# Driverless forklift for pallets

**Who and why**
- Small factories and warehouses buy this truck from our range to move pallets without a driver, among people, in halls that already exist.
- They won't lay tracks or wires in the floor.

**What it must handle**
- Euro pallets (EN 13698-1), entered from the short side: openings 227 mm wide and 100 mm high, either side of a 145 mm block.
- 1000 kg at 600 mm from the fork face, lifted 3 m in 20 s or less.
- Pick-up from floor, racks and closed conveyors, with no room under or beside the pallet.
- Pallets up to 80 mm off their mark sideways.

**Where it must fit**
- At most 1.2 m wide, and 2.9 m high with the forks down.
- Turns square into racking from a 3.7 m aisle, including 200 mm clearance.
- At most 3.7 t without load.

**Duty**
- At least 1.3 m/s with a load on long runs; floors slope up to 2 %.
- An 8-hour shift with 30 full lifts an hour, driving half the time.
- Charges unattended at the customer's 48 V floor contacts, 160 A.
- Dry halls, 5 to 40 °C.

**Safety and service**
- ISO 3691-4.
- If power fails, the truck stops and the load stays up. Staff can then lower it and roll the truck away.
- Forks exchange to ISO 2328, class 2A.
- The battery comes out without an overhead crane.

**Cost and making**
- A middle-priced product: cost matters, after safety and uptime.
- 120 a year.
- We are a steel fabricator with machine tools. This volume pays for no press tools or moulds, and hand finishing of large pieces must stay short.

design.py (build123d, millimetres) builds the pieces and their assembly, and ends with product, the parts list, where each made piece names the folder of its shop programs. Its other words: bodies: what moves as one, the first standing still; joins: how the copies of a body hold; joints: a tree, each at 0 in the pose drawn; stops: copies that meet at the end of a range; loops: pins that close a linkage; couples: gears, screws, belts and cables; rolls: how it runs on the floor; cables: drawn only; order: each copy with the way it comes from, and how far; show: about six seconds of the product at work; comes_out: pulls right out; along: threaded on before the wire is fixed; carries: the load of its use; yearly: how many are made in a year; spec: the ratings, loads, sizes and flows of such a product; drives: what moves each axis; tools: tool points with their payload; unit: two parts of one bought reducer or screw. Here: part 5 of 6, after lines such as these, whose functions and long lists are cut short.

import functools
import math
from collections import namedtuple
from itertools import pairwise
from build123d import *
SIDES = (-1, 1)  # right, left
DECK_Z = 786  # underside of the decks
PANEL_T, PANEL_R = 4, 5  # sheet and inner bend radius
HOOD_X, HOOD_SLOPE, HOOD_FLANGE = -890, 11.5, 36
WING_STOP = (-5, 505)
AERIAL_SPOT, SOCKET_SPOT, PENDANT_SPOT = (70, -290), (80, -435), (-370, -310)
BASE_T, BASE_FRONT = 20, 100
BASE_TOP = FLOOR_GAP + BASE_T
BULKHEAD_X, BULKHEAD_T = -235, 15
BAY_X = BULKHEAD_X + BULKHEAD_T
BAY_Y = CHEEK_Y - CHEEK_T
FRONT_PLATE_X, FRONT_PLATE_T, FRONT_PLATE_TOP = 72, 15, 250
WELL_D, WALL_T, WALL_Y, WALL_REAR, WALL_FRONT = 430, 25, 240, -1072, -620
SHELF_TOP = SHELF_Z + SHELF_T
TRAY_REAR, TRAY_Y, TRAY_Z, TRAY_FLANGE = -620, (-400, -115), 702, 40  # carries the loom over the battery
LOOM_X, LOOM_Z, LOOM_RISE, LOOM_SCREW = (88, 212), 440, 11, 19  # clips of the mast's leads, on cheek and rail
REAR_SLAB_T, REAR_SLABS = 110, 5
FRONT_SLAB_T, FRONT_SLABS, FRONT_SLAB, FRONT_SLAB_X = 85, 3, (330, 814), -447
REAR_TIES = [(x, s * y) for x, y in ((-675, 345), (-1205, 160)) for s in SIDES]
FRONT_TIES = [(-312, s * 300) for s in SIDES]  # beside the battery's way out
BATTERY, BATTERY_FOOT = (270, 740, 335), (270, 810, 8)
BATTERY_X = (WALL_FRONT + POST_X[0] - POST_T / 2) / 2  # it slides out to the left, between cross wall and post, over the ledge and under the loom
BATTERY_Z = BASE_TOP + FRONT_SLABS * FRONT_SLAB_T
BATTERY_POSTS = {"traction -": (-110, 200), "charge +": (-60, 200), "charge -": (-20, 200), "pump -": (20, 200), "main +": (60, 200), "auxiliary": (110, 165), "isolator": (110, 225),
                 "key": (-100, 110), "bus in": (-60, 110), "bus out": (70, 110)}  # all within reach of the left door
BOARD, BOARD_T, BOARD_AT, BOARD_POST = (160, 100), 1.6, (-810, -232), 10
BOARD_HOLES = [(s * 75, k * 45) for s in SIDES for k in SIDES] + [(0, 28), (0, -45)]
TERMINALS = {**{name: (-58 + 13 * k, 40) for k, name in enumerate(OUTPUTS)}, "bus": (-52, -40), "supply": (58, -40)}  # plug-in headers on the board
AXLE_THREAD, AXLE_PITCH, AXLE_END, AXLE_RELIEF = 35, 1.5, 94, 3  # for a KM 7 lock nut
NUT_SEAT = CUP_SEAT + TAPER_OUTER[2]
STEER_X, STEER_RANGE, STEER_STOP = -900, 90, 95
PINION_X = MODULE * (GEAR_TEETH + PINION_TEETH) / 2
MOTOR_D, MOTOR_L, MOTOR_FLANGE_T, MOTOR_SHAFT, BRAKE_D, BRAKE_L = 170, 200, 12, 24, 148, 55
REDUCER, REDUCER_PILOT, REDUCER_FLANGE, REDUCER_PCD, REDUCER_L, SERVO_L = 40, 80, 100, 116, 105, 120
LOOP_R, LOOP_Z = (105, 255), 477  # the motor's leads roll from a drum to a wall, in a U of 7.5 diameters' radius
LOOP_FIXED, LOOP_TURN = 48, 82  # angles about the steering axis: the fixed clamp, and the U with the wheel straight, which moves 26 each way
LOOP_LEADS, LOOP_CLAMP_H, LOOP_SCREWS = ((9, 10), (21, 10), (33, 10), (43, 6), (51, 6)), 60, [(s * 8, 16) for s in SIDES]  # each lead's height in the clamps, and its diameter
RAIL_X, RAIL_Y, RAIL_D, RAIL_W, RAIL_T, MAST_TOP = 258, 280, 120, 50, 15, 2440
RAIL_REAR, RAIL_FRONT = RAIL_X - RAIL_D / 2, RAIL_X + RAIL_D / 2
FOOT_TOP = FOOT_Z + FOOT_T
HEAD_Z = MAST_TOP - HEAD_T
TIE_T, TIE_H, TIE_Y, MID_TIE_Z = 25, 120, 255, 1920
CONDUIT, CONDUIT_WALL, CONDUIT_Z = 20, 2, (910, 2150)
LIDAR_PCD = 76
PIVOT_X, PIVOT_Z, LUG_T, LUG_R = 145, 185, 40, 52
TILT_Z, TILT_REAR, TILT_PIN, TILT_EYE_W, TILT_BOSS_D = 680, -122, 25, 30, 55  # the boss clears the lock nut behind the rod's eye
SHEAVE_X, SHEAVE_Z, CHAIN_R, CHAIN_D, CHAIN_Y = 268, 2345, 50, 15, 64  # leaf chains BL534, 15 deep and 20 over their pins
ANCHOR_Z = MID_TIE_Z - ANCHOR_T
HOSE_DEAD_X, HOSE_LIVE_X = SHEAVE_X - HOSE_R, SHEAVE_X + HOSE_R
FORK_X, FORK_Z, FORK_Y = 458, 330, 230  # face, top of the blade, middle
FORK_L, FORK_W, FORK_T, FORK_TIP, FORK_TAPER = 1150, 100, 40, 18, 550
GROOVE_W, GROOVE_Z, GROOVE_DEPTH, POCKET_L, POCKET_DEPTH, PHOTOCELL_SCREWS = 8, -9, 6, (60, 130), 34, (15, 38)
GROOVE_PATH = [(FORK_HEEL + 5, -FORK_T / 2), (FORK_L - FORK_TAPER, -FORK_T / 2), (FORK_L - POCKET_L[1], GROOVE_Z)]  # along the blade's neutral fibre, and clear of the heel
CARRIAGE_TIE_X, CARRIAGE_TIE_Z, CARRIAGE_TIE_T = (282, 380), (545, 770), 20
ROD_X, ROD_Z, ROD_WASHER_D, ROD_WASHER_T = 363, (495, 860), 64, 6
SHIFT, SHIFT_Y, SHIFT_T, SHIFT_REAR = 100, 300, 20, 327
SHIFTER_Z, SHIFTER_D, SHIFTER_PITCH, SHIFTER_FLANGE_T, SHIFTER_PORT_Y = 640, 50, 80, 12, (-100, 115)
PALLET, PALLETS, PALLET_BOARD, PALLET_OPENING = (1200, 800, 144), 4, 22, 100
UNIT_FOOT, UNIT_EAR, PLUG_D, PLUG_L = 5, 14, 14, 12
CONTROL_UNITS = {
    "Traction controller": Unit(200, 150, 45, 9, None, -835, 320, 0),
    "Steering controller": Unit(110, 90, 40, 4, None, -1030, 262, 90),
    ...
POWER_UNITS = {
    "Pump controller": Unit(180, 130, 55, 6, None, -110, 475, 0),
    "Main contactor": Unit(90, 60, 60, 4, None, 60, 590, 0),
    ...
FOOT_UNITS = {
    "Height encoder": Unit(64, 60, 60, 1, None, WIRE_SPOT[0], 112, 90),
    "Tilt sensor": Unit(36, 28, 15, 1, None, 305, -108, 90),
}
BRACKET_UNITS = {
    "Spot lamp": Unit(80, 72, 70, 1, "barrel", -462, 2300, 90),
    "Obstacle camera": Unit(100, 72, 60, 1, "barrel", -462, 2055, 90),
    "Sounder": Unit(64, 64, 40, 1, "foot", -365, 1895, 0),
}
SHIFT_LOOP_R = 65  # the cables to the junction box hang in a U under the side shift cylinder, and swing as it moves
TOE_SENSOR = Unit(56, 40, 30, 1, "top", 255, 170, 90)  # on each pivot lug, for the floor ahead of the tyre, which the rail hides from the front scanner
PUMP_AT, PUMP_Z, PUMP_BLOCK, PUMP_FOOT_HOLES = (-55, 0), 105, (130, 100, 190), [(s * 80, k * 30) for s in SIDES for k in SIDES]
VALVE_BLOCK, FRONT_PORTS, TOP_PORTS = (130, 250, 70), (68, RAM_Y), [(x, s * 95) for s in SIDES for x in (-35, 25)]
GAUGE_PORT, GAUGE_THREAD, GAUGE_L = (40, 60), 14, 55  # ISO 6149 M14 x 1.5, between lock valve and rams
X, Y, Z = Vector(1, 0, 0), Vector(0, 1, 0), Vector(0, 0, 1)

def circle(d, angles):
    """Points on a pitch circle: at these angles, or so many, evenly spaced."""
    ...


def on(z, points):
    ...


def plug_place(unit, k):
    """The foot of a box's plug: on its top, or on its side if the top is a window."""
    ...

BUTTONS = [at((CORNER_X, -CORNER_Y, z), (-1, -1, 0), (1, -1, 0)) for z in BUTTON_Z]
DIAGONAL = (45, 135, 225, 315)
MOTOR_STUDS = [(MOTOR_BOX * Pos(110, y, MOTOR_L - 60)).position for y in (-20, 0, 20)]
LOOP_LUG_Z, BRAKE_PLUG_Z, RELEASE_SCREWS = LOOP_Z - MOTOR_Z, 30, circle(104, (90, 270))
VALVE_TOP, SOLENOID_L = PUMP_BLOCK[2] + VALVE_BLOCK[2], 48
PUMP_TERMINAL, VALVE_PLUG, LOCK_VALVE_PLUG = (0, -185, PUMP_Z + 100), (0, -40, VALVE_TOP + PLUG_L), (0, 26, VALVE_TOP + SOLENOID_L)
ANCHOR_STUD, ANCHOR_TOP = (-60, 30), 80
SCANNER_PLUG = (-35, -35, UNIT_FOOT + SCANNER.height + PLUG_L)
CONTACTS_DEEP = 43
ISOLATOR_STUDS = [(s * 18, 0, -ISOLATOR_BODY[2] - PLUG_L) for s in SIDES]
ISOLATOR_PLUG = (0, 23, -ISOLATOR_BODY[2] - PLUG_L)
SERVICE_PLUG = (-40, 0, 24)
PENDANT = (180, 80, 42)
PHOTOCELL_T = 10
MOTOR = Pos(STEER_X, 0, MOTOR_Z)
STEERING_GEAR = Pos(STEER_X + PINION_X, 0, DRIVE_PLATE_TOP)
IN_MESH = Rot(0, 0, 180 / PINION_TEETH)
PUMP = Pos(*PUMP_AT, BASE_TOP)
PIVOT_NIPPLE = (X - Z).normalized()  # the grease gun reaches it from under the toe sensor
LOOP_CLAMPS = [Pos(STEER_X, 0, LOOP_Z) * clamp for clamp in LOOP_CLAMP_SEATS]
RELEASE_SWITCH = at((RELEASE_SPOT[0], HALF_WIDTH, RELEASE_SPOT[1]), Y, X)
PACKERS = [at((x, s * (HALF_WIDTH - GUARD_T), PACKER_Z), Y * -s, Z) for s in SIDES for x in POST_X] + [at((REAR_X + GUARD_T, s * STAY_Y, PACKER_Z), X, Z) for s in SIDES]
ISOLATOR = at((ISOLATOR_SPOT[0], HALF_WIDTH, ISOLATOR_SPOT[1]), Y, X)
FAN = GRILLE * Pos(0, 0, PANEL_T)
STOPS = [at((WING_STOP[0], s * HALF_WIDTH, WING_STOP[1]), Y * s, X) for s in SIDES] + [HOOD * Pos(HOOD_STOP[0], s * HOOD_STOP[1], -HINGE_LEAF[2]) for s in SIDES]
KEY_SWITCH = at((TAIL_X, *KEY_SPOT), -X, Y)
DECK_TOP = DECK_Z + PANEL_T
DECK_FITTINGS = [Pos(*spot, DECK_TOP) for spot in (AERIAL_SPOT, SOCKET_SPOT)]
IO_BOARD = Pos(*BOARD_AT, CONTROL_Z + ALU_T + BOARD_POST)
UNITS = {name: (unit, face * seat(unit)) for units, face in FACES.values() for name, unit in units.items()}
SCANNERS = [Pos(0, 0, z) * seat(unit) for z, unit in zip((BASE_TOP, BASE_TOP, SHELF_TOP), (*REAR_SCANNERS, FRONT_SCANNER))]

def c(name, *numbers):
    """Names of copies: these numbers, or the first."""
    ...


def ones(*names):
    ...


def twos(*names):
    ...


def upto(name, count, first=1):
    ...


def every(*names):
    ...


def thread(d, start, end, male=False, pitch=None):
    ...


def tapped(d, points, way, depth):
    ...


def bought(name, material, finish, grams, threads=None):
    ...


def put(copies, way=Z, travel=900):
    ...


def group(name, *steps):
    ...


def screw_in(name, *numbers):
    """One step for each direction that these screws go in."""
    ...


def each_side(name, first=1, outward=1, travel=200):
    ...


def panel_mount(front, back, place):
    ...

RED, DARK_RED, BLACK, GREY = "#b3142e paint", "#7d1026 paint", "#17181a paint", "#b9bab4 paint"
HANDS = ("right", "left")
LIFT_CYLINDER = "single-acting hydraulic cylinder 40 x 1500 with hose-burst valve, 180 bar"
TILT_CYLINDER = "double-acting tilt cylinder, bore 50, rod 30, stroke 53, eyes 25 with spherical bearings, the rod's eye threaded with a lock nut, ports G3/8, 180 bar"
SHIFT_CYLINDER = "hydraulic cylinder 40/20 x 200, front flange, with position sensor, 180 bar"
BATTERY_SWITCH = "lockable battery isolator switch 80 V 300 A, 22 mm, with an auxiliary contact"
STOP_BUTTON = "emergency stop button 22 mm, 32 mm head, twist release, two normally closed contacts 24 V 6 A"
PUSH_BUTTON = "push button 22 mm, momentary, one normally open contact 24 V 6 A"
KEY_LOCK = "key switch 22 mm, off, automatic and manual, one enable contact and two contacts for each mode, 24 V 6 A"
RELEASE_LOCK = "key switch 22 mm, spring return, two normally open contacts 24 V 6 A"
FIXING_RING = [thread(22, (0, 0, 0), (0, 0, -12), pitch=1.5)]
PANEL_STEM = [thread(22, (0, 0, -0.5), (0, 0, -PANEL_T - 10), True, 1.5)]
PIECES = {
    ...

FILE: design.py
    "Valve block": bought("valve block with proportional valves for lowering, tilt and side shift, load-holding valves, lock valve, manual lowering valve and lift relief valve 130 bar, six solenoids 24 V 20 W", "aluminium", "aluminium", 8000,
                          [thread(GAUGE_THREAD, (*GAUGE_PORT, VALVE_TOP), (*GAUGE_PORT, VALVE_TOP - 15), pitch=1.5)]),
    "Pressure sensor": bought("two-channel safety pressure sensor 250 bar, 24 V, M14 x 1.5", "stainless steel 304", "steel", 90, [thread(GAUGE_THREAD, (0, 0, 0), (0, 0, -11), True, 1.5)]),
    "Lift barrel": bought(LIFT_CYLINDER, "steel", BLACK, 15000, tapped(12, [(0, 0, 0)], Z, 22)),
    "Lift ram": bought(LIFT_CYLINDER, "steel, hard chromed", "chrome", 17400, tapped(12, [(0, 0, HEAD_Z - FOOT_TOP)], -Z, 26)),
    "Tilt barrel": bought(TILT_CYLINDER, "steel", BLACK, 3162),
    "Tilt rod": bought(TILT_CYLINDER, "steel, hard chromed", "#3c3d40 steel", 2163),
    "Shift barrel": bought(SHIFT_CYLINDER, "steel", BLACK, 2900),
    "Shift rod": bought(SHIFT_CYLINDER, "steel, hard chromed", "chrome", 950, tapped(12, [(0, SHIFT_Y, 0)], -Y, 26)),
    "Chain anchor": bought("leaf chain anchor bolt M16 for BL534, with pin", "steel", "blackened steel", 330, [thread(16, (0, 0, ANCHOR_STUD[0]), (0, 0, ANCHOR_STUD[1]), True)]),
    "Hose clamp": bought("triple hose clamp with rubber inserts, for lines of 10, 8 and 10 mm", "PA6", "black plastic", 40),
    "Loop clamp": bought("stacked cable clamp for three lines of 10 mm and two of 6 mm", "PA6", "black plastic", 55),
    "Loom clip": bought("cable clip 16 mm, M5", "PA6", "black plastic", 4),
    "Battery": bought("lithium iron phosphate battery 48 V 300 Ah in a steel case, with protection, thermistors, CAN, touch-proof plugs, enable inputs for key and isolator, and switched and fused charge and auxiliary outlets", "steel", "#2f4f7f paint", 150000),
    "Charging collector": bought("sprung floor charging collector, 2 poles, 160 A", "PA6", "#a8653a plastic", 900),
    "Pump controller": bought("AC pump controller 48 V 200 A with safe torque off and five current-controlled, short-circuit-proof valve outputs, CAN", "aluminium", "black plastic", 2000),
    "Traction controller": bought("AC traction controller 48 V 250 A with fused 30 A outlet and safe torque off, CAN", "aluminium", "black plastic", 2400),
    "Steering controller": bought("servo drive 48 V 20 A, 40 A peak, with safe torque off, CAN", "aluminium", "black plastic", 600),
    "Main contactor": bought("DC contactor 48 V 300 A with pre-charge circuit and mirror contact, coil 24 V", "PA6", "black plastic", 700),
    "Isolator": bought(BATTERY_SWITCH, "PA6", "black plastic", 420, FIXING_RING),
    "Isolator handle": bought(BATTERY_SWITCH, "PA6", "#6e1414 plastic", 50, PANEL_STEM),
    "Fuse box": bought("fuse box 24 V with six outlets, blade fuses 1 to 5 A", "PA6", "black plastic", 200),
    "Drive monitor": bought("safe motion module 24 V 4 W for two axes, with torque-off outputs, PL d", "PC", "yellow plastic", 300),
    "Lift monitor": bought("safe I/O module 24 V 4 W with encoder and analogue inputs and 2.5 A outputs, PL d", "PC", "yellow plastic", 420),
    "Brake release": bought("brake release unit for three brakes of 24 V, with its own battery 24 V 2.5 Ah and charger", "ABS", "grey plastic", 1300),
    "Toe sensor": bought("solid-state safety sensor, field 150 degrees by 1 m, 24 V 2 W, PL d", "PC", "#222222 plastic", 150),
    "Main fuse": bought("fuse holder with ANL fuse 300 A 80 V", "PA6", "#c9842b plastic", 200),
    "Converter": bought("DC converter 48 V to 24 V 480 W, with two outlets fused at 10 A", "aluminium", "aluminium", 900),
    "Navigation computer": bought("fanless vehicle computer 24 V 35 W", "aluminium", "dark grey paint", 1400),
    "Vehicle controller": bought("vehicle controller 24 V 6 W, CAN and Ethernet", "aluminium", "aluminium", 400),
    "Safety controller": bought("safety controller 24 V 8 W, two channels, PL e", "PC", "yellow plastic", 600),
    "Network switch": bought("industrial Ethernet switch 24 V 5 W, four ports M12", "aluminium", "#2d6ea8 paint", 350),
    "Radio": bought("WLAN client 24 V 4 W", "aluminium", "grey paint", 250),
    "Code reader": bought("floor code reader with lamp, 24 V 6 W", "aluminium", "#2d6ea8 paint", 250),
    "Home switch": bought("inductive switch, flat, range 6 mm, 24 V", "PA6", "yellow plastic", 15),
    "Height encoder": bought("two-channel safety draw-wire encoder 4 m, 24 V", "aluminium", "black paint", 600),
    "Wire end": bought("swivel end M5 for a draw wire", "stainless steel 304", "steel", 9, [thread(5, (0, 0, 0), (0, 0, 7), True)]),
    "Tilt sensor": bought("two-channel safety inclinometer 24 V", "aluminium", "black paint", 60),
    "Spot lamp": bought("blue spot lamp 24 V 10 W, beam turned down to the floor", "aluminium", "black paint", 450),
    "Obstacle camera": bought("3D obstacle camera 24 V 10 W", "aluminium", "dark grey paint", 800),

    "Sounder": bought("voice sounder 24 V 5 W", "ABS", "dark grey plastic", 200),
    "Pallet camera": bought("depth camera 24 V 5 W", "aluminium", "dark grey paint", 200),
    "Heel sensor": bought("laser distance sensor 24 V 1 W, with bracket", "PA6", "black plastic", 60),
    "Junction box": bought("Ethernet I/O box with a camera port, 24 V 1 W, 7 ports M12", "PA6", "black plastic", 230),
    "Photocell": bought("flat photocell 24 V 0.5 W", "PA6", "black plastic", 8),
    "Safety scanner": bought("safety laser scanner 275 degrees, 24 V 4 W", "aluminium", "#222222 plastic", 670),
    "Navigation scanner": bought("navigation laser scanner 360 degrees, 24 V 10 W", "aluminium", "black plastic", 900, tapped(5, on(0, circle(LIDAR_PCD, DIAGONAL)), Z, 12)),
    "Stop button": bought(STOP_BUTTON, "PA6", "#6e1414 plastic", 30, PANEL_STEM),
    "Stop contacts": bought(STOP_BUTTON, "PA6", "grey plastic", 32, FIXING_RING),
    "Push button": bought(PUSH_BUTTON, "PA6", "#3a2326 plastic", 20, PANEL_STEM),
    "Button contacts": bought(PUSH_BUTTON, "PA6", "grey plastic", 32, FIXING_RING),
    "Key switch": bought(KEY_LOCK, "PA6", "black plastic", 45, PANEL_STEM),
    "Key contacts": bought(KEY_LOCK, "PA6", "grey plastic", 32, FIXING_RING),
    "Release switch": bought(RELEASE_LOCK, "PA6", "black plastic", 45, PANEL_STEM),
    "Release contacts": bought(RELEASE_LOCK, "PA6", "grey plastic", 32, FIXING_RING),
    "Conduit bush": bought("edge bush for square tube 20 x 2", "rubber EPDM", "black rubber", 1),
    "Edge strip": bought("self-adhesive edge strip 15 x 2", "rubber EPDM", "black rubber", 10),
    "Lid plug": bought("rubber plug for a 22 mm hole", "rubber EPDM", "black rubber", 5),
    "Fan guard": bought("wire finger guard 80 x 80", "steel", "zinc steel", 18),
    "Aerial": bought("WLAN rod aerial for a 22 mm hole", "ABS", "dark grey plastic", 60, PANEL_STEM),
    "Service plug": bought("panel socket 22 mm with angled plug, 17 poles", "PA6", "black plastic", 110, PANEL_STEM),
    "Panel nut": bought("lock nut M22 x 1.5", "brass", "zinc steel", 8, [thread(22, (0, 0, 0), (0, 0, -4), pitch=1.5)]),
    "Pendant": bought("hand pendant 24 V with two-channel stop button, three-position enabling switch and hold-to-run keys", "ABS", "#d8d6cf plastic", 450),
    "Marker lamp": bought("LED marker lamp, white, 24 V 1 W", "PC", "white plastic", 30),
    "Blue lamp": bought("LED warning lamp, blue, 24 V 3 W", "PC", "#4050ff plastic", 60),
    "Reflector": bought("round reflector 46 mm with M5 stud", "acrylic", "#b8b6c0 plastic", 12, [thread(5, (0, 0, 0), (0, 0, -7), True)]),
    "Fan": bought("axial fan 80 x 80 x 25, 24 V 2.4 W, 64 m3/h", "PBT-GF30", "black plastic", 80),
    "Pallet": {**bought("Euro pallet 1200 x 800 x 144", "pine", "pine", 22000), "prop": True},
    "Laptop": {**bought("laptop 15 inch", "ABS", "#1f1a1c plastic", 2000), "prop": True},
    "Carton": {**bought("pallet carton 1150 x 760 x 700", "card", "#a57b58 card", 9000), "prop": True},
}
for name in ("Wing screw", "Skirt screw", "Bumper screw", "Baffle screw", "Panel screw", "Hood screw"):
    PIECES[name]["finish"] = RED
PIECES["Base plate"]["threads"] = tapped(20, on(0, REAR_TIES + FRONT_TIES), Z, BASE_T)
PIECES["Stub axle"]["threads"] = [thread(AXLE_THREAD, (0, 0, NUT_SEAT + AXLE_RELIEF - 1), (0, 0, AXLE_END), True, AXLE_PITCH)]

WHEEL_PARTS = ("Wheel centre", "Tyre", "Hub seal", "Inner bearing cup", "Outer bearing cup", "Hub cap", "Wheel brake disc", "Wheel brake hub")
STUB_PARTS = ("Roller stub", "Roller core", "Roller circlip", "Pad shim", "Thrust pad")
BODIES = {
    "frame": ones("Base plate"),
    **{f"{hand} wheel": [f"{name}-{n}" for name in WHEEL_PARTS] + upto("Hub cap screw", 4 * n, 4 * n - 3) + upto("Brake hub screw", 6 * n, 6 * n - 5) for n, hand in enumerate(HANDS, 1)},
    "strut rod": ones("Strut rod"),
    "strut tube": ones("Strut tube"),
    "hood": ones("Hood", "Strut lug", "Strut stud") + twos("Hood leaf") + upto("Hinge screw", 8, 5) + c("Stop button", 3, 4) + c("Stop contacts", 3, 4),
    **{f"{hand} hood screw": c("Hood screw", n) for n, hand in enumerate(HANDS, 1)},
    "steered unit": ones("Slew inner ring", "Ring gear", "Gearbox case", "Motor plate", "Traction stator", "Brake", "Traction encoder", "Loop clamp", "Loop drum")
    + twos("Loop clamp screw") + every("Ring gear screw", "Gearbox screw", "Neck screw", "Motor screw", "Loop drum screw"),
    "drive wheel": ones("Gearbox output", "Drive rim", "Drive tyre") + every("Drive wheel screw"),
    "layshaft": ones("Gearbox layshaft"),
    "traction rotor": ones("Gearbox input", "Traction rotor", "Brake disc"),
    "pinion": ones("Pinion", "Reducer output", "Pinion key", "Pinion washer", "Pinion screw"),
    "steering rotor": ones("Steering rotor"),
    "mast": ones("Foot plate", "Top tie", "Mid tie", "Lamp bracket", "Scanner housing", "Housing cap", "Navigation scanner", "Anchor plate", "Barrel strap", "Hose clamp", *BRACKET_UNITS, *FOOT_UNITS)
    + twos("Outer rail", "Pivot lug", "Pivot pin", "Pivot shim", "Tilt boss", "Conduit", "Blue lamp", "Lift barrel", "Chain anchor", "Clamp screw", "Strap screw", "Toe sensor")
    + upto("Reflector", 4) + upto("Housing nut", 4) + upto("Conduit bush", 4) + c("Tilt pin", 3, 4) + c("Tilt screw", 3, 4) + c("Anchor nut", 1, 2, 5, 6) + c("Loom clip", 3, 4) + c("Loom clip screw", 3, 4)
    + every("Pivot screw", "Barrel screw", "Anchor plate screw", "Foot unit screw", "Toe sensor screw", "Bracket unit screw", "Housing screw", "Scanner screw", "Blue lamp screw"),
    **{f"{hand} tilt barrel": c("Tilt barrel", n) for n, hand in enumerate(HANDS, 1)},
    **{f"{hand} tilt rod": c("Tilt rod", n) for n, hand in enumerate(HANDS, 1)},
    "inner mast": ones("Inner rail right", "Inner rail left", "Inner tie", "Head plate", "Sheave pin") + twos("Hanger", "Lift ram", "Ram screw", "Sheave spacer", "Pin circlip", "Sheave bearing inner")
    + [copy for name in STUB_PARTS for copy in upto(name, 4)],
    **{f"{hand} sheave": c("Chain sheave", n) + c("Sheave circlip", n) + c("Sheave bearing outer", n) for n, hand in enumerate(HANDS, 1)},
    "hose sheave": ones("Hose sheave"),
    "carriage": twos("Carriage plate", "Carriage tie", "Shift barrel screw") + ones("Shift barrel", "Wire end") + upto("Bush", 6, 3) + upto("Grease nipple", 6, 3)
    + [copy for name in STUB_PARTS for copy in upto(name, 8, 5)] + c("Chain anchor", 3, 4) + c("Anchor nut", 3, 4, 7, 8) + c("Hose clamp", 2) + c("Clamp screw", 3, 4),
    "forks": ones("Upper bar", "Lower bar", "Backrest", "Fork right", "Fork left", "Shift rod", "Pallet camera", "Junction box", "Carton") + twos("Shift plate", "Guide rod", "Fork latch", "Photocell", "Heel sensor", "End stop")
    + upto("Rod washer", 4) + upto("Pallet", PALLETS) + every("Shift rod screw", "Guide rod screw", "Backrest screw", "End stop screw", "Bar unit screw", "Photocell screw"),
    **{f"roller {n}": c("Roller", n) for n in range(1, 9)},
}

# The welds are MAG fillets
WELDS = [
    (ones("Base plate"), ones("Bulkhead", "Front plate", "Cross wall", "Bumper stay") + twos("Cheek", "Drive wall", "Side member") + upto("Post", 4)),
    *[(c("Side member", n), ones("Bulkhead", "Cross wall") + c("Post", 2 * n - 1, 2 * n)) for n in (1, 2)],
    (twos("Cheek"), ones("Bulkhead", "Front plate")),
    (twos("Drive wall"), ones("Cross wall")),
    (ones("Front plate"), ones("Scanner shelf")),
    (c("Post", 4), ones("Strut arm")),
    (ones("Hood"), ones("Strut lug")),
    (ones("Loop tray"), ones("Loop wall")),
    (ones("Ledge"), ones("Bumper", "Tail")),
    (twos("Outer rail"), ones("Foot plate", "Top tie", "Mid tie")),
    *[(c("Outer rail", n), c("Pivot lug", n) + c("Tilt boss", n) + c("Conduit", n)) for n in (1, 2)],
    (c("Outer rail", 2), ones("Lamp bracket")),
    (ones("Scanner housing"), ones("Housing cap")),
    (ones("Inner rail right", "Inner rail left"), ones("Inner tie", "Head plate")),
    (ones("Head plate"), twos("Hanger")),
    *[([plate], c("Roller stub", 2 * k + 1, 2 * k + 2)) for k, plate in enumerate(ones("Inner rail right", "Inner rail left") + twos("Carriage plate"))],
    (twos("Carriage plate"), twos("Carriage tie")),
    (twos("Shift plate"), ones("Upper bar", "Lower bar")),
]
# Dowels and stop pins are m6 in reamed blind holes, with retaining compound; bearing rings are drawn at the size of their seats
PRESSED = [
    *[(c("Wheel centre", n), c("Tyre", n) + c("Hub seal", n) + c("Inner bearing cup", n) + c("Outer bearing cup", n)) for n in (1, 2)],
    *[(c("Cheek", n), c("Bush", n)) for n in (1, 2)],
    *[(c("Carriage plate", n), c("Bush", 2 * n + 1, 2 * n + 2)) for n in (1, 2)],
    *[(c("Chain sheave", n), c("Sheave bearing outer", n)) for n in (1, 2)],
    *[(c("Roller stub", n), c("Roller core", n) + c("Thrust pad", n)) for n in range(1, 9)],
    (ones("Drive plate"), twos("Stop pin")),
    (ones("Tail"), twos("Hood nut")),
    (ones("Lid"), ones("Lid plug")),
    *[(c("Drive wall", n), c("Wall dowel", n)) for n in (1, 2)],
    *[(c("Conduit", n), c("Conduit bush", 2 * n - 1, 2 * n)) for n in (1, 2)],
]
LOAD = upto("Pallet", PALLETS) + ones("Carton")
JOINS = [[a, b, how] for how, pairs in (("weld", WELDS), ("press", PRESSED)) for firsts, seconds in pairs for a in firsts for b in seconds]
JOINS += [[strip, "Bulkhead-1", "glue"] for strip in twos("Edge strip")]
# The lowest pallet only lies on the two forks, by its cross boards; it is listed with their body
JOINS += [["Pendant-1", "Lid-1", "rests"], ["Laptop-1", "Lid-1", "rests"], *[[b, a, "rests"] for a, b in pairwise(LOAD)]]
HOOD_SCREW_OUT = 20 * 360


def rollers(first):
    steps = []
    for s, numbers in zip(SIDES, ((first, first + 1), (first + 2, first + 3))):
        steps += [put(c("Roller core", n) + c("Roller", n), Y * s, 60) for n in numbers] + [put(c(name, *numbers), Y * s, 30) for name in ("Roller circlip", "Pad shim", "Thrust pad")]
    return steps


def wheel(n, s):
    return [
        group(f"wheel {n}", put(c("Wheel centre", n)), put(c("Tyre", n), Y * s, 150), put(c("Inner bearing cup", n) + c("Inner bearing cone", n), Y * -s, 60),
              put(c("Hub seal", n), Y * -s, 30), put(c("Wheel brake hub", n), Y * -s, 100), screw_in("Brake hub screw", *range(6 * n - 5, 6 * n + 1)),
              put(c("Outer bearing cup", n) + c("Outer bearing cone", n), Y * s, 90)),
        put([f"@wheel {n}"], Y * s, 300),
        *[put(c(name, n), Y * s, 100) for name in ("Axle washer", "Tab washer", "Axle nut", "Hub cap")],
    ]


def sheave(n, s):
    return [group(f"sheave {n}", put(c("Chain sheave", n)), put(c("Sheave bearing inner", n) + c("Sheave bearing outer", n), Y * s, 50), put(c("Sheave circlip", n), Y * s, 20))]


ORDER = [
    put(ones("Base plate")), put(ones("Bulkhead", "Cross wall", "Bumper stay")), put(twos("Cheek", "Drive wall", "Side member")), put(ones("Front plate")), put(upto("Post", 4)),
    put(ones("Scanner shelf"), X, 50), put(ones("Strut arm"), -X, 50),
    *each_side("Bush", outward=-1), put(twos("Grease nipple"), PIVOT_NIPPLE, 30), put(twos("Edge strip"), -X, 40), *each_side("Stub axle", outward=-1), *screw_in("Axle screw"), put(twos("Wall dowel")),
    *[put(c("Wheel brake", n) + c("Wheel brake disc", n), Y * s, 150) for n, s in enumerate(SIDES, 1)],
    *[put(upto("Wheel brake screw", 4 * n, 4 * n - 3), Y * -s, 90) for n, s in enumerate(SIDES, 1)],
    *each_side("Loom clip", outward=-1, travel=40), *screw_in("Loom clip screw", 1, 2),
    put(ones("Charging collector"), -Z, 60), *screw_in("Collector screw"),

    group("steering gear", put(ones("Reducer case", "Reducer output", "Steering stator", "Steering rotor", "Steering encoder")),
          put(ones("Pinion key"), Plane(IN_MESH).x_dir, 40), put(ones("Pinion"), -Z, 60), put(ones("Pinion washer"), -Z, 20), screw_in("Pinion screw")),
    group("wheel gearbox", put(ones("Gearbox case", "Gearbox output", "Gearbox layshaft", "Gearbox input")), put(ones("Ring gear"), Z, 120), screw_in("Gearbox screw")),
    group("drive unit", put(ones("Drive plate")), put(twos("Stop pin") + ones("Home switch"), Z, 60), screw_in("Home switch screw"),
          put(ones("Slew outer ring", "Slew inner ring"), -Z, 60), screw_in("Slew screw"), put(["@wheel gearbox"], -Z, 150), screw_in("Ring gear screw"),
          put(ones("Drive rim", "Drive tyre"), -Y, 400), screw_in("Drive wheel screw"), put(ones("Motor plate"), Z, 60), screw_in("Neck screw"),
          put(ones("Traction stator", "Traction rotor", "Brake", "Brake disc", "Traction encoder"), Z, 120), screw_in("Motor screw", 1, 2, 3),
          {"put": c("Motor screw", 4), "path": [[0, 0, 30], [60, -60, 0]]}, put(ones("Loop clamp"), X, 60), screw_in("Loop clamp screw", 1, 2),
          {"put": ones("Loop drum"), "path": [[0, 0, 12], [0, 150, 0]]}, screw_in("Loop drum screw"),
          put(["@steering gear"], Z, 450), screw_in("Reducer screw")),
    put(["@drive unit"]), *screw_in("Wall screw"), put(upto("Loop post", 3)),
    group("loop tray", put(ones("Loop tray")), put(ones("Loop wall"), Z, 60), put(c("Loop clamp", 2), Z, 60), screw_in("Loop clamp screw", 3, 4)),
    put(["@loop tray"]), *screw_in("Loop tray screw"),

    put(upto("Safety scanner", 3) + ones("Code reader")), *screw_in("Base unit screw"),
    put(upto("Long tie rod", 4) + twos("Short tie rod")),
    *[put([slab]) for slab in upto("Rear slab", REAR_SLABS) + upto("Front slab", FRONT_SLABS)],
    put(upto("Tie washer", 4)), put(upto("Tie nut", 4) + c("Tie nut", 9, 10)),
    group("pump set", put(ones("Pump")), put(ones("Pump motor"), -Y, 60), put(ones("Oil tank"), Y, 60), screw_in("Pump flange screw"), put(ones("Valve block"), Z, 60), screw_in("Valve screw"), put(ones("Pressure sensor"), Z, 30)),
    put(["@pump set"]), *screw_in("Pump screw"),
    group("power plate", put(ones("Power plate")), put(ones(*POWER_UNITS), X, 100), screw_in("Power unit screw")),
    put(["@power plate"], X, 500), *screw_in("Power plate screw"), put(ones("Brake release"), X, 500), *screw_in("Release unit screw"),
    put(ones("Cable tray"), Z, 150), *screw_in("Tray screw"),
    group("control plate", put(ones("Control plate")), put(ones(*CONTROL_UNITS) + upto("Standoff", len(BOARD_HOLES)), Z, 100),
          screw_in("Control unit screw"), put(ones("IO board"), Z, 100), screw_in("Board screw")),
    put(["@control plate"]), put(upto("Tie nut", 8, 5)),
    group("nose", put(ones("Nose")), *[put(c("Marker lamp", n), (1, s, 0), 40) for n, s in enumerate(SIDES, 1)], screw_in("Marker screw"),
          *[panel_mount(c("Stop button", n), c("Stop contacts", n), STOPS[n - 1]) for n in (1, 2)], panel_mount(ones("Isolator handle"), ones("Isolator"), ISOLATOR),
          panel_mount(ones("Release switch"), ones("Release contacts"), RELEASE_SWITCH)),
    put(["@nose"], X, 500), *screw_in("Wing screw"),

    group("carriage", put(c("Carriage tie", 1)), *each_side("Carriage plate"), put(c("Carriage tie", 2), X, 150),
          *[put(c("Roller stub", 3 + 2 * n, 4 + 2 * n), Y * s, 40) for n, s in enumerate(SIDES, 1)],
          *[put(c("Bush", 2 * n + 1, 2 * n + 2), Y * -s, 60) for n, s in enumerate(SIDES, 1)], put(upto("Grease nipple", 6, 3), X, 30), rollers(5),
          put(c("Anchor nut", 3, 4), Z, 60), put(c("Chain anchor", 3, 4), Z, 100), put(c("Anchor nut", 7, 8), -Z, 60), put(ones("Wire end"), -Z, 20),
          put(c("Hose clamp", 2), Z, 200), screw_in("Clamp screw", 3, 4), put(ones("Shift barrel", "Shift rod"), X, 100), screw_in("Shift barrel screw")),
    *sheave(1, -1), *sheave(2, 1),
    group("inner mast", put(ones("Head plate")), put(twos("Hanger"), -Z, 150), put(ones("Inner rail right", "Inner rail left"), -Z, 150), put(ones("Inner tie"), -X, 100),
          *[put(c("Roller stub", 2 * n - 1, 2 * n), Y * s, 40) for n, s in enumerate(SIDES, 1)], rollers(1),
          put(ones("Hose sheave"), X, 150), {"put": ones("Sheave pin"), "path": [[0, 125, 0], [0, 0, -150], [0, -125, 0], [150, 0, 0]]},
          *[{"put": [copy], "path": [[0, s * 45, 0], [150, 0, 0]]} for n, s in enumerate(SIDES, 1) for copy in (f"Sheave spacer-{n}", f"@sheave {n}", f"Pin circlip-{n}")],
          put(["@carriage"], -Z, 800)),
    group("scanner head", put(ones("Scanner housing")), put(ones("Housing cap"), Z, 50), put(ones("Navigation scanner"), Z, 50), screw_in("Scanner screw")),
    group("mast", put(ones("Foot plate")), put(twos("Outer rail"), Z, 100), put(ones("Top tie", "Mid tie") + twos("Conduit"), -X, 100),
          *each_side("Pivot lug"), *each_side("Tilt boss"), put(ones("Lamp bracket"), Y, 100),
          *[put(c("Lift barrel", n) + c("Lift ram", n), X, 150) for n in (1, 2)], screw_in("Barrel screw"),
          put(ones(*FOOT_UNITS), Z, 200), screw_in("Foot unit screw"), each_side("Loom clip", 3, travel=40), screw_in("Loom clip screw", 3, 4),
          put(["@scanner head"], -X, 100), screw_in("Housing screw"),
          *[{"put": c("Housing nut", *pair), "path": [[-30, 0, 0], [0, 0, -150]]} for pair in ((2, 4), (1, 3))], put(c("Conduit bush", 1, 3), -Z, 30), put(c("Conduit bush", 2, 4), Z, 30),
          *each_side("Blue lamp", travel=40), screw_in("Blue lamp screw"), *[put(c("Reflector", 2 * n - 1, 2 * n), Y * s, 20) for n, s in enumerate(SIDES, 1)],
          put(ones(*BRACKET_UNITS), -X, 200), screw_in("Bracket unit screw"),
          put(["@inner mast"], Z, 2400), screw_in("Ram screw"),
          put(ones("Anchor plate"), -X, 150), screw_in("Anchor plate screw"), put(ones("Hose clamp"), X, 200), screw_in("Clamp screw", 1, 2),
          put(c("Anchor nut", 1, 2), Z, 60), put(twos("Chain anchor"), Z, 100), put(c("Anchor nut", 5, 6), -Z, 60), put(ones("Barrel strap"), X, 150), screw_in("Strap screw")),
    *[put(c("Tilt barrel", n) + c("Tilt rod", n), X, 700) for n in (1, 2)],
    *[{"put": c("Tilt pin", n), "path": [[0, -s * 80, 0], [0, 0, 200]]} for n, s in enumerate(SIDES, 1)], *screw_in("Tilt screw", 1, 2),
    *[{"put": c(name, n), "path": [[0, s * 25, 0], [0, 0, 200]]} for name in ("Tilt washer", "Tilt nut") for n, s in enumerate(SIDES, 1)],
    put(["@mast"], X, 400), put(twos("Pivot shim"), X, 250),
    *[{"put": c("Pivot pin", n), "path": [[0, -s * 110, 0], [0, 0, 130], [-60, 0, 0], [0, 0, 600]]} for n, s in enumerate(SIDES, 1)], *screw_in("Pivot screw"),
    *each_side("Tilt pin", 3, travel=80), *screw_in("Tilt screw", 3, 4),
    *each_side("Toe sensor", travel=60), *screw_in("Toe sensor screw"), *wheel(1, -1), *wheel(2, 1), *screw_in("Hub cap screw"),

    group("shift frame", put(ones("Upper bar")), put(twos("Shift plate"), -X, 150), put(ones("Lower bar"), X, 100), put(ones("Backrest"), X, 50), screw_in("Backrest screw"),
          put(ones("Pallet camera") + twos("Heel sensor"), X, 60), put(ones("Junction box"), X, 60), screw_in("Bar unit screw")),
    put(["@shift frame"], X, 300), put(twos("Guide rod"), -Y, 750),
    *[put(c("Rod washer", 2 * n - 1, 2 * n), Y * s, 40) for n, s in enumerate(SIDES, 1)], *screw_in("Guide rod screw"), *screw_in("Shift rod screw"),
    *[step for n, (s, hand) in enumerate(zip(SIDES, HANDS), 1) for step in (
        group(f"{hand} fork", put(ones(f"Fork {hand}")), put(c("Photocell", n), Y * -s, 50), screw_in("Photocell screw", 2 * n - 1, 2 * n)), put([f"@{hand} fork"], Y * s, 400))],
    put(twos("Fork latch"), Z, 45), *each_side("End stop", travel=40), *screw_in("End stop screw"),

    group("tail", put(ones("Ledge")), put(ones("Bumper"), -Z, 100), put(ones("Tail"), Z, 100), put(twos("Hood nut"), X, 20),
          *[put(ones(name), Plane(FAN).z_dir, 50) for name in ("Fan", "Fan guard")], screw_in("Fan screw"),
          *[panel_mount(c("Push button", n), c("Button contacts", n), BUTTONS[n - 1]) for n in (1, 2)], panel_mount(ones("Key switch"), ones("Key contacts"), KEY_SWITCH)),
    put(["@tail"]), *[{"put": c("Bumper shim", n), "path": [[0, 0, -92], list(Plane(place).z_dir * -30)]} for n, place in enumerate(PACKERS, 1)], *screw_in("Bumper screw"),
    put(ones("Skirt"), -X, 1200), *screw_in("Skirt screw"), put(ones("Battery"), Y, 950),
    *[{"put": c("Battery screw", n, n + 2), "path": [[0, 0, 35], [0, s * 150, 0]]} for n, s in enumerate(SIDES, 1)],
    *[{"put": c("Air baffle", n), "path": [[0, s * 10, 0], [-20, 0, 0], [0, s * 100, 0]]} for n, s in enumerate(SIDES, 1)], *screw_in("Baffle screw"), *each_side("Door"), *each_side("Side strip"), *screw_in("Panel screw"),
    group("front deck", put(ones("Front deck")), panel_mount(ones("Aerial"), c("Panel nut", 1), DECK_FITTINGS[0]), panel_mount(ones("Service plug"), c("Panel nut", 2), DECK_FITTINGS[1])),
    put(["@front deck"], Z, 360), *screw_in("Deck screw"), put(ones("Lid"), Z, 200), put(ones("Lid plug"), Z, 30), put(upto("Lifting eye", 4), Z, 60),
    group("hood", put(ones("Hood")), put(ones("Strut lug"), -Z, 50), *[panel_mount(c("Stop button", n), c("Stop contacts", n), STOPS[n - 1]) for n in (3, 4)],
          put(twos("Strut stud") + ones("Strut tube", "Strut rod"), Y, 30)),
    {"put": ["@hood"], "path": [[0, 11, 0], [0, 0, 300]]}, *[put(c("Lid leaf", n) + c("Hood leaf", n), Z, 50) for n in (1, 2)], *screw_in("Hinge screw"), *screw_in("Hood screw"), put(ones("Pendant", "Laptop"), Z, 100),
    put(c("Pallet", 1), X, 1300), *[put([copy], Z, 100) for copy in LOAD[1:]],
]

# ---------------------------------------------------------------- cables, hoses and chains
BEND = 3.5  # radius, in diameters
POWER_D, FEED_D, SIGNAL_D, THIN_D = 13, 8, 6, 4
LOW, MID, HIGH = 728, 742, 756  # levels of the looms under the decks
CROSSING = FRONT_PLATE_TOP + 70  # where the looms leave for the mast
ON_TRAY = TRAY_Z + FEED_D / 2
LANES = {"feed": -125, "left stop": -135, "left marker": -145, "carriage": -155, "front scanner": -165, "sounder": -175, "camera": -185, "lift monitor": -195, "spot lamp": -225,
         "left blue lamp": -235, "lidar": -245, "right blue lamp": -255, "right stop": -265, "aerial": -275, "code reader": -285, "right marker": -376, "service": -383, "pendant stop": -390}  # y on the tray


def to(x=None, y=None, z=None):
    """The next corner of a cable; what isn't given stays."""
    return x, y, z


def lead(start, *corners, body="frame"):
    points = [Vector(start)]
    for corner in corners:
        points.append(Vector(*[old if new is None else new for old, new in zip(points[-1], corner)]))
    return body, points


def rounded(points, radius):
    """Points and directions along a line whose corners are arcs."""
    ways = [(b - a).normalized() for a, b in pairwise(points)]
    stations = [(points[0], ways[0])]
    for corner, a, b in zip(points[1:], ways, ways[1:]):
        reach = radius * math.tan(math.radians(a.get_angle(b) / 2))
        stations += [(corner - a * reach, a), (corner + b * reach, b)]
    stations.append((points[-1], ways[-1]))
    return stations[:1] + [b for a, b in pairwise(stations) if (b[0] - a[0]).length > 1]


def cable(d, finish, *leads, radii=None):
    """The last lead is given from its far end. Leads on one body are joined straight; between bodies the cable hangs free. radii: of the bends on some bodies."""
    runs = []
    for body, points in (*leads[:-1], (leads[-1][0], leads[-1][1][::-1])):
        if runs and runs[-1][0] == body:
            runs[-1][1].extend(p for p in points if (p - runs[-1][1][-1]).length > 1)
        else:
            runs.append((body, list(points)))
    return {"d": d, "finish": finish, "through": [[body, list(p), list(way)] for body, points in runs for p, way in rounded(points, (radii or {}).get(body, BEND * d))]}


def spot(place, *point):
    return (place * Pos(*point)).position


def plug(name, k=0):
    unit, place = UNITS[name]
    return spot(place * plug_place(unit, k), 0, 0, PLUG_L)


def post(name):
    return spot(Pos(BATTERY_X, 0, BATTERY_Z), *BATTERY_POSTS[name], BATTERY[2] + PLUG_L)


def terminal(name):
    return spot(IO_BOARD, *TERMINALS[name], BOARD_T)


def contacts(place, *corners):
    """Leaves the back of a button."""
    return lead(spot(place, 0, 0, -PANEL_T - CONTACTS_DEEP), spot(place, 0, 0, -PANEL_T - CONTACTS_DEEP - 25), *corners)


def jumper(d, finish, first, second, level):
    """Between two plugs that look up."""
    return cable(d, finish, lead(first, to(z=level)), lead(second, to(z=level)))


def along_tray(start, name, *corners):
    """On from a lead over the control plate: down to its lane of the tray, and through the bulkhead."""
    return lead(*start[1], (TRAY_REAR - 45, LANES[name], None), (TRAY_REAR + 20, None, ON_TRAY), *(corners or [to(x=BAY_X + 40)]))


def from_board(name, *corners):
    return along_tray(lead(terminal(name), to(z=LOW), (terminal(name).X + 45, LANES[name], None)), name, *corners)


def from_computer(k, name, *corners):
    return along_tray(lead(plug("Navigation computer", k), to(z=MID), to(y=LANES[name])), name, *corners)


def from_safety(k, name, *corners):
    return along_tray(lead(SAFETY(k), to(z=HIGH), (HOOD_X + 10, LANES[name], None)), name, *corners)


def up_the_mast(start, side, k, *corners):
    """From the tray to a clip on the cheek, in a loop to a clip on the rail, and through its conduit."""
    dx, dy = [(a * 3.4, side * b * 3.4) for a in SIDES for b in SIDES][k]
    y, behind = side * (RAIL_Y + LOOM_RISE) + dy, RAIL_REAR - CONDUIT / 2 + dx
    across = [to(y=RAIL_Y - 25 + dy)] if side > 0 else []
    down = lead(start[1][-1], (BAY_X + 100, None, LOW + 8 * k), to(x=LOOM_X[0] - dx), *across, to(z=TILT_Z - 70), to(y=side * (BAY_Y - LOOM_RISE) + dy, z=LOOM_Z + 50), to(z=CROSSING + 50))
    up = lead((LOOM_X[1] + dx, y, CROSSING + 50), to(z=DECK_TOP + 20), to(x=behind, z=DECK_TOP + 62), to(y=side * (RAIL_Y - CONDUIT / 2) + dy, z=CONDUIT_Z[0] - 12), *corners, body="mast")
    return cable(SIGNAL_D, BLACK_CABLE, start, down, backward(up))


def to_foot(start, side, end):
    """Down in front of the front plate, and past the scanner's shelf to a sensor on the mast's foot."""
    down = lead(start[1][-1], (FRONT_PLATE_X + 40, side * 48, CROSSING + 50), to(z=FRONT_PLATE_TOP))
    return start, down, lead(*end, to(x=RAIL_REAR - 20), body="mast")


def over_sheave(y, r):
    return lead((SHEAVE_X - r, y, SHEAVE_Z), to(z=SHEAVE_Z + r), to(x=SHEAVE_X + r), to(z=SHEAVE_Z), body="inner mast")


def to_carriage(y_low, y):
    """Under the inner mast's tie, and up between the rams to the clamp."""
    return lead((RAIL_REAR - 20, y_low, FOOT_TOP + 85), to(x=HOSE_DEAD_X + 26), to(z=400), to(y=y, z=600), to(z=ANCHOR_Z - 110), to(x=HOSE_DEAD_X, z=ANCHOR_Z - 25), to(z=MID_TIE_Z + 60), body="mast")


def below_clamp(y, *corners):
    return lead((HOSE_LIVE_X, y, CARRIAGE_TIE_Z[1] + 100), *corners, body="carriage")


def backward(run):
    return run[0], run[1][::-1]


def steering_loop(k, finish, start, *corners):
    """From the motor through its clamp, round the drum, back in a U that rolls on the tray as the wheel steers, and up behind the fixed clamp.
    Between the clamps the five leads are bonded into a band that stands on edge. The U is drawn where it lies with the wheel straight"""
    (height, d), (inner, outer), half = LOOP_LEADS[k], LOOP_R, (LOOP_R[1] - LOOP_R[0]) / 2
    z = LOOP_Z + height
    radial = lambda angle: Vector(circle(2, [angle])[0])
    station = lambda body, r, angle, way: [body, list(Vector(STEER_X, 0, z) + radial(angle) * r), list(Z.cross(radial(angle)) * way)]
    run = lambda body, points: [[body, list(p), list(way)] for p, way in rounded(points, BEND * d)]
    turning, fixed = [spot(clamp, -15, 0, height) for clamp in LOOP_CLAMPS]
    first = run("steered unit", lead(*start, turning)[1])
    last = run("frame", lead(fixed, spot(LOOP_CLAMPS[1], 100 - height, 0, height), *corners)[1])
    turn = ["frame", list(Vector(STEER_X, 0, z) + radial(LOOP_TURN) * (inner + half) + Z.cross(radial(LOOP_TURN)) * half), list(radial(LOOP_TURN))]
    return {"d": d, "finish": finish, "through": [*first, station("steered unit", inner, LOOP_TURN, 1), turn, *[station("frame", outer, angle, -1) for angle in (LOOP_TURN, LOOP_FIXED + 8)], *last]}


def to_toe(side, sensor, end):
    """Back between pivot lug and cheek, where the mast hardly moves."""
    gap, start = side * (RAIL_Y + LUG_T + BAY_Y) / 2, spot(sensor * plug_place(TOE_SENSOR, 0), 0, 0, PLUG_L)
    inside = lead(end, to(x=55 + 4 * side), to(z=CROSSING + 30 + 4 * side), to(y=side * 260), (None, gap, FRONT_PLATE_TOP + 20), to(x=PIVOT_X - 20))
    return cable(THIN_D, YELLOW, inside, lead(start, to(x=start.X - 17), to(y=gap, z=PIVOT_Z + 35), body="mast"))


def under_hood(k, start):
    """With a loop that lets the hood open."""
    loop = lead(start[1][-1], (HOOD_X - 35, SIDES[k] * 418, None), to(z=600), to(x=HOOD_X - 75), to(z=650))
    return cable(THIN_D, YELLOW, start, loop, ("hood", contacts(STOPS[2 + k])[1]))


def junction(k, *corners):
    return lead(plug("Junction box", k), *corners, body="forks")


def in_fork(side):
    """From the photocell back along the groove."""
    face = FORK_Y - FORK_W / 2
    cell = [(FORK_X + FORK_L - x, side * (face + POCKET_DEPTH - PHOTOCELL_T / 2), FORK_Z + GROOVE_Z) for x in (48, POCKET_L[0])]
    groove_line = [(FORK_X + x, side * (face + GROOVE_DEPTH / 2), FORK_Z + z) for x, z in GROOVE_PATH[::-1]]
    return lead(*cell, *groove_line[:-1], to(x=groove_line[-1][0] + 30), body="forks")


RED_CABLE, BLACK_CABLE, ORANGE, GREY_CABLE, GREEN, YELLOW = (f"{colour} rubber" for colour in ("red", "black", "orange", "grey", "green", "yellow"))
STUD_X, PORT_X, PORT_Z = BAY_X + 135, PUMP_AT[0] + VALVE_BLOCK[0] / 2 + PLUG_L, BASE_TOP + VALVE_TOP - VALVE_BLOCK[2] / 2
COLLECTOR_STUDS = [spot(UNITS["Charging collector"][1], s * 12, 0, -BASE_T - 6) for s in SIDES]
ISOLATOR_OUT, ISOLATOR_IN, ISOLATOR_AUX = [spot(ISOLATOR, x, y, z - PANEL_T) for x, y, z in (*ISOLATOR_STUDS, ISOLATOR_PLUG)]
SHIFTER = Pos(ROD_X, 0, SHIFTER_Z)
SHIFT_LOOP_X = plug("Junction box").X - 2 * SHIFT_LOOP_R
DRIVER, STEERER, PUMPER, VEHICLE, SAFETY, DRIVE_WATCH, LIFT_WATCH, RELEASE, FUSED, SWITCH = (functools.partial(plug, name) for name in (
    "Traction controller", "Steering controller", "Pump controller", "Vehicle controller", "Safety controller", "Drive monitor", "Lift monitor", "Brake release", "Fuse box", "Network switch"))
UNDER = LOW - 15  # the level of the supply leads, under the looms

# 48 V, battery, 300 A: main + > isolator > main fuse > contactor with pre-charge > traction controller (250 A peak, 50 mm2) and pump controller (200 A, 50 mm2); each returns
#   to its own post. The traction controller feeds the steering controller (fuse 30 A, 2 x 4 mm2). The collector charges the battery at 160 A (50 mm2), and is dead until the battery switches it on.
# The key switch and the isolator's auxiliary contact lie in the battery's enable loop: with either open, all its outlets are off and the truck draws nothing.
# 48 V, battery's auxiliary outlet, 15 A: converter. 24 V, converter, 10 A: fuse box, with a lead each to the navigation computer and its sensors (2.9 A, fuse 5 A), the safety controller
#   with scanners and drive monitor (1.1 A, fuse 3 A), the I/O board (1.1 A, fuse 3 A), and switch, radio and vehicle controller (fuses 1 A).
#   24 V, converter, 10 A: lift monitor with its sensors, the three brakes, lock valve and contactor coil (7.3 A). Sensor and bus cables carry their 24 V with their signals.
# Traction motor: traction controller, three 25 mm2 phases. Steering motor: steering controller. Pump motor: pump controller, 3 x 25 mm2.
# Lowering, tilt and side shift solenoids: the pump controller's current-controlled outputs. Marker lamps, blue lamps, spot lamp, sounder, fan: fused outputs of the I/O board.
# Four stop buttons, reset button, three safety scanners, the pendant's stop button and enabling switch, and the key's mode contacts: safety controller, with a safe bus to its two monitors.
#   With the key at manual, automatic travel is locked out, and the truck moves at 0.3 m/s only while the enabling switch is held. The pendant's stop button acts in both modes.
#   Drive monitor: both safety encoders, which it passes on to the drives, and the home switch; it switches the torque of traction and steering.
#   Lift monitor: height encoder, tilt sensor, pressure sensor, toe sensors and the contactor's mirror contact; it switches the contactor, the pump controller's torque and valve outputs,
#   the three brakes, and the lock valve, which is open only while lifting or lowering is commanded.
#   A stop halts the hydraulics at once, and the travel on a monitored ramp (category 1), of 0.25 m/s2 with the forks over 500; at rest the other outputs open and the brakes close.
#   If the ramp or the supply fails they close at once. The wheel brakes then give 0.04 g laden; at full lift the truck tips at 0.096 g with 1000 kg, at 0.073 g with 1100 kg, and at 0.045 g if the mast also leaned fully forward, which is locked out.
#   Speed and steering angle choose the scanners' fields. Limits: 1.5 m/s, forks first 1.0 m/s, and 0.3 m/s with the forks over 500, or under 300 where they shade the front scanner.
#   With the forks over 500 the mast doesn't tilt forward of upright, and a mast that leans forward doesn't lift past 500.
#   Lifting stops at 1100 kg, weighed just off the floor as the mean of the pressures in creeping up and down (109 bar), so that friction drops out.
#   Lowering stops when the pressure falls below that of the empty carriage, or the carriage doesn't follow: the chains can't run slack.
# Rescue without power: the brakes' leads pass through the release unit, whose own battery opens all three while the key on the left wing is held and the main battery is off.
#   The motor's brake also has release screws, and the knob on the valve block, under the front deck, lowers the load.
#   With the battery isolated, a crank through the plugged hole in the lid turns the steering motor's shaft, and so sets the drive wheel straight.
# Oil: tank > pump > relief valve 140 bar > tilt valve > side shift valve > lift relief valve 130 bar > check valve > lock valve > hose-burst valves > rams. The pump lifts while the tilt and
#   side shift valves are centred; their cylinders, and the proportional lowering valve behind the lock valve, return to the tank. The manual lowering valve passes by both. The rams take 3.8 l.
# A cable's plugs, angled where it turns at once, are fitted after it is drawn in; the looms are tied together and to the tray.
# Start button, and the pendant's keys through the service plug: vehicle controller. Its CAN bus: traction and steering controllers, I/O board, battery, pump controller.
# Navigation scanner, obstacle camera, code reader: navigation computer. Pallet camera, heel sensors, side shift sensor: junction box, one hybrid cable over the hose sheave.
CABLES = [
    # Battery and power plate
    cable(POWER_D, RED_CABLE, lead(post("main +"), to(z=LOW - 10), to(x=ISOLATOR_IN.X)), lead(ISOLATOR_IN, to(y=post("main +").Y))),
    cable(POWER_D, RED_CABLE, lead(ISOLATOR_OUT, to(y=plug("Main fuse", 1).Y)), lead(plug("Main fuse", 1), to(x=ISOLATOR_OUT.X))),
    cable(POWER_D, RED_CABLE, lead(plug("Main fuse", 0), to(x=STUD_X)), lead(plug("Main contactor", 3), to(x=STUD_X)), radii={"frame": 3.3 * POWER_D}),
    cable(POWER_D, RED_CABLE, lead(plug("Main contactor", 1), to(x=STUD_X)), lead(PUMPER(5), to(x=STUD_X))),
    cable(POWER_D, RED_CABLE, lead(plug("Main contactor", 2), to(x=STUD_X + 15), to(z=HIGH), to(y=170)), lead(DRIVER(7), to(z=HIGH), to(y=170))),
    cable(POWER_D, BLACK_CABLE, lead(post("pump -"), to(z=LOW - 10), (BULKHEAD_X - 60, 130, LOW - 10), to(x=STUD_X + 60)), lead(PUMPER(4), to(x=STUD_X + 60))),
    cable(POWER_D, BLACK_CABLE, lead(post("traction -"), to(z=LOW + 10)), lead(DRIVER(8), to(z=HIGH), to(y=200))),
    *[cable(POWER_D, finish, lead(post(name), to(z=LOW + 10), to(y=lane), to(x=stud.X), to(z=300)), lead(stud, to(z=150)))
      for finish, name, lane, stud in zip((RED_CABLE, BLACK_CABLE), ("charge +", "charge -"), (315, 295), COLLECTOR_STUDS)],
    cable(20, ORANGE, lead(PUMPER(0), to(x=PUMP_AT[0])), lead(spot(PUMP, *PUMP_TERMINAL))),

    cable(THIN_D, GREY_CABLE, lead(post("isolator"), to(z=LOW), to(x=ISOLATOR_AUX.X)), lead(ISOLATOR_AUX, to(y=post("isolator").Y))),
    cable(SIGNAL_D, GREY_CABLE, contacts(KEY_SWITCH * Pos(5, 0), to(z=LOW - 28), (-1180, -156, None), to(x=-770), (-640, -100, None), to(y=post("key").Y)), lead(post("key"), to(z=LOW - 28))),

    # 24 V
    cable(FEED_D, RED_CABLE, lead(post("auxiliary"), to(z=UNDER), to(x=STUD_X - 30), to(y=155, z=560)), lead(plug("Converter", 2), to(x=STUD_X - 30))),
    cable(FEED_D, RED_CABLE, along_tray(lead(FUSED(6), to(z=LOW - 7)), "feed", to(x=10), to(y=plug("Converter", 1).Y)), lead(plug("Converter", 1), to(x=10))),
    cable(SIGNAL_D, RED_CABLE, lead(plug("Converter", 0), to(x=STUD_X - 40), to(z=525), to(y=-20), to(z=652), to(y=LIFT_WATCH(1).Y)), lead(LIFT_WATCH(1), to(x=STUD_X - 40))),
    jumper(SIGNAL_D, RED_CABLE, FUSED(0), plug("Navigation computer", 5), LOW),
    jumper(SIGNAL_D, RED_CABLE, FUSED(1), SAFETY(3), LOW - 6),
    jumper(THIN_D, RED_CABLE, FUSED(2), terminal("supply"), UNDER),
    cable(THIN_D, RED_CABLE, lead(FUSED(3), to(z=UNDER), (-720, -250, None), to(x=-1000)), lead(SWITCH(3), to(z=UNDER))),
    cable(THIN_D, RED_CABLE, lead(FUSED(4), to(z=UNDER), (-770, -181, None), to(x=-1095)), lead(plug("Radio", 1), to(z=UNDER - 6), to(x=-1095))),
    cable(THIN_D, RED_CABLE, lead(FUSED(5), to(z=UNDER), (-760, -173, None), to(x=-1088)), lead(VEHICLE(1), to(z=UNDER - 6), to(x=-1088))),

    # Traction and steering
    *[steering_loop(k, ORANGE, [stud, to(z=LOOP_Z + LOOP_LEADS[k][0]), (STEER_X + LOOP_R[0], stud.Y + 42, None)], to(z=HIGH), to(x=DRIVER(4 + k).X), to(y=DRIVER(4 + k).Y), DRIVER(4 + k))
      for k, stud in enumerate(spot(MOTOR, *stud) for stud in MOTOR_STUDS)],
    steering_loop(3, YELLOW, [spot(MOTOR, BRAKE_D / 2 + PLUG_L, 0, MOTOR_L + BRAKE_PLUG_Z), to(x=STEER_X + LOOP_R[0] + 3), to(y=-54), (STEER_X + LOOP_R[0], None, LOOP_Z + LOOP_LEADS[3][0])],
                  to(z=MID), to(x=STUD_X - 30), to(y=RELEASE(4).Y, z=RELEASE(4).Z), RELEASE(4)),
    steering_loop(4, GREEN, [spot(MOTOR, 29 + PLUG_L, 0, MOTOR_L + BRAKE_L + 16), to(x=STEER_X + LOOP_R[0] + 14), to(y=-44), (STEER_X + LOOP_R[0], None, LOOP_Z + LOOP_LEADS[4][0])],
                  to(z=UNDER), to(DRIVE_WATCH(0).X, DRIVE_WATCH(0).Y), DRIVE_WATCH(0)),
    jumper(FEED_D, RED_CABLE, DRIVER(0), STEERER(3), MID - 5),
    cable(SIGNAL_D, GREY_CABLE, lead(DRIVER(1), to(z=LOW), to(y=STEERER(2).Y)), lead(STEERER(2), to(z=LOW))),
    cable(FEED_D, ORANGE, lead(STEERER(1), to(z=LOW + 8), to(x=STEER_X + PINION_X - 25), to(y=150, z=LOW - 30)), lead(spot(STEERING_GEAR, 0, 40 + PLUG_L, REDUCER_L + SERVO_L - 20), to(y=110))),
    cable(SIGNAL_D, GREEN, lead(DRIVE_WATCH(1), to(z=UNDER), (-712, 150, None)), lead(spot(STEERING_GEAR, 0, 30 + PLUG_L, REDUCER_L + SERVO_L + 16), to(y=90))),
    cable(THIN_D, GREY_CABLE, lead(spot(UNITS["Home switch"][1], 0, 8, UNIT_FOOT + 2), to(x=-1084), to(y=60), (WALL_REAR, 100, None), to(y=225), to(x=WALL_FRONT - 6), (None, DRIVE_WATCH(5).Y, 600), to(z=UNDER)),
          lead(DRIVE_WATCH(5), to(z=UNDER))),

    # Bus and network
    cable(SIGNAL_D, GREY_CABLE, lead(VEHICLE(6), to(z=LOW - 10), (-1080, 190, LOW), to(x=DRIVER(2).X)), lead(DRIVER(2), to(z=LOW))),
    cable(SIGNAL_D, GREY_CABLE, lead(VEHICLE(3), to(z=LOW - 7), to(x=-1072), to(y=-190), to(x=-915), to(y=terminal("bus").Y)), lead(terminal("bus"), to(z=LOW - 12))),
    cable(SIGNAL_D, GREY_CABLE, lead(VEHICLE(5), to(z=UNDER), to(x=-1056), to(y=-164), to(x=-760), (-630, -102, None), to(y=70)), lead(post("bus in"), to(z=UNDER))),
    cable(SIGNAL_D, GREY_CABLE, lead(post("bus out"), to(z=LOW), (-290, -110, None), to(x=STUD_X - 25)), lead(PUMPER(3), to(x=STUD_X - 25))),
    cable(SIGNAL_D, GREEN, lead(VEHICLE(2), to(z=LOW - 7), to(x=-1080), to(y=-190)), lead(SWITCH(4), to(z=LOW - 7))),
    cable(SIGNAL_D, GREEN, lead(plug("Radio", 0), to(z=LOW - 6), (-1110, -200, None)), lead(SWITCH(2), to(z=LOW - 6))),
    jumper(SIGNAL_D, GREEN, SAFETY(5), SWITCH(1), LOW),
    cable(SIGNAL_D, GREEN, lead(plug("Navigation computer", 0), to(z=MID - 4)), lead(SWITCH(0), to(z=MID - 4), to(x=-965, y=-340))),
    cable(THIN_D, BLACK_CABLE, along_tray(lead(plug("Radio", 2), to(z=LOW + 1), to(x=-1048), to(y=-150), (-900, None, HIGH + 10), to(x=-730), to(y=LANES["aerial"])), "aerial", to(x=0)),
          lead((*AERIAL_SPOT, DECK_Z - 10), to(z=ON_TRAY))),
    cable(SIGNAL_D, GREY_CABLE, along_tray(lead(VEHICLE(4), to(z=LOW - 7), to(x=-1040), to(y=-142), (-900, None, HIGH + 18), to(x=-715), to(y=LANES["service"])), "service", to(x=0)),
          lead(spot(DECK_FITTINGS[1], 4, 0, -PANEL_T - 10), to(z=ON_TRAY + 10))),
    cable(FEED_D, BLACK_CABLE, lead(spot(DECK_FITTINGS[1], *SERVICE_PLUG), to(x=0), to(x=-70, z=DECK_TOP + 5), (-160, -420, None), (-200, PENDANT_SPOT[1], None)),
          lead((PENDANT_SPOT[0] + PENDANT[0] / 2, PENDANT_SPOT[1], DECK_TOP + 14), to(x=-255))),
    cable(SIGNAL_D, GREEN, from_computer(4, "code reader", to(x=plug("Code reader").X), to(z=200)), lead(plug("Code reader"), to(z=200))),
    cable(SIGNAL_D, GREY_CABLE, contacts(BUTTONS[0], (-1190, -270, None), to(z=LOW - 22), (-1185, -160, LOW - 22)), lead(VEHICLE(0), to(z=LOW - 18), to(x=-1185, z=LOW - 20))),

    # Safety circuit
    under_hood(0, lead(SAFETY(0), to(z=LOW - 8))),
    under_hood(1, lead(SAFETY(7), to(z=MID + 8), to(x=-1030), to(y=160), (-950, 340, MID + 8))),
    *[cable(SIGNAL_D, YELLOW, from_safety(k, f"{hand} stop", to(x=WING_STOP[0])), contacts(stop, to(y=LANES[f"{hand} stop"]))) for k, hand, stop in zip((6, 12), HANDS, STOPS)],
    cable(SIGNAL_D, YELLOW, lead(SAFETY(1), to(z=LOW)), lead(spot(SCANNERS[0], *SCANNER_PLUG), to(z=LOW))),
    cable(SIGNAL_D, YELLOW, lead(SAFETY(9), to(z=MID - 5), to(x=-1080), to(y=330)), lead(spot(SCANNERS[1], *SCANNER_PLUG), to(z=LOW - 13))),
    cable(SIGNAL_D, YELLOW, from_safety(10, "front scanner", to(x=70), to(z=660), (None, spot(SCANNERS[2], *SCANNER_PLUG).Y, 520), (FRONT_PLATE_X + 26, None, CROSSING + 50), to(z=SHELF_TOP + 8), to(x=222)),
          lead(spot(SCANNERS[2], *SCANNER_PLUG), to(z=SHELF_TOP + 74), to(x=222))),
    cable(SIGNAL_D, YELLOW, lead(SAFETY(2), to(z=LOW), (-1090, -350, LOW)), contacts(BUTTONS[1])),
    cable(SIGNAL_D, YELLOW, from_safety(4, "pendant stop", to(x=-20)), lead(spot(DECK_FITTINGS[1], -4, -4, -PANEL_T - 10), to(z=ON_TRAY + 20))),
    cable(SIGNAL_D, YELLOW, contacts(KEY_SWITCH * Pos(-5, 0), to(z=LOW - 38), (-1180, -222, LOW - 36), (-1045, SAFETY(13).Y, LOW - 26), (-1012, None, LOW)), lead(SAFETY(13), to(z=LOW))),
    cable(SIGNAL_D, YELLOW, lead(SAFETY(11), to(z=MID + 2), to(x=-1022), to(y=170), (-900, DRIVE_WATCH(4).Y, MID + 2), (-830, None, MID - 6)), lead(DRIVE_WATCH(4), to(z=MID - 6))),
    cable(SIGNAL_D, YELLOW, lead(DRIVE_WATCH(3), to(z=LOW), to(x=DRIVER(3).X)), lead(DRIVER(3), to(z=LOW))),
    cable(SIGNAL_D, YELLOW, lead(DRIVE_WATCH(2), to(z=UNDER + 6), to(x=-960)), lead(STEERER(0), to(z=LOW - 6))),
    cable(SIGNAL_D, YELLOW, from_safety(8, "lift monitor", to(x=STUD_X - 55)), lead(LIFT_WATCH(0), to(x=STUD_X - 55))),
    cable(SIGNAL_D, YELLOW, lead(LIFT_WATCH(2), to(x=STUD_X - 30)), lead(PUMPER(1), to(x=STUD_X - 30))),
    cable(SIGNAL_D, YELLOW, lead(LIFT_WATCH(10), to(x=STUD_X - 25)), lead(plug("Main contactor", 0), to(x=STUD_X - 25))),
    cable(THIN_D, YELLOW, lead(spot(PUMP, *LOCK_VALVE_PLUG), to(z=520)), lead(LIFT_WATCH(6), to(x=PUMP_AT[0]))),
    cable(THIN_D, YELLOW, lead(spot(PUMP, *GAUGE_PORT, VALVE_TOP + GAUGE_L), to(z=440), (None, LIFT_WATCH(5).Y, 470), to(z=565), to(x=STUD_X - 50), to(z=LIFT_WATCH(5).Z)), lead(LIFT_WATCH(5))),
    cable(FEED_D, YELLOW, lead(LIFT_WATCH(3), to(x=STUD_X - 10)), lead(RELEASE(0), to(x=STUD_X - 10))),
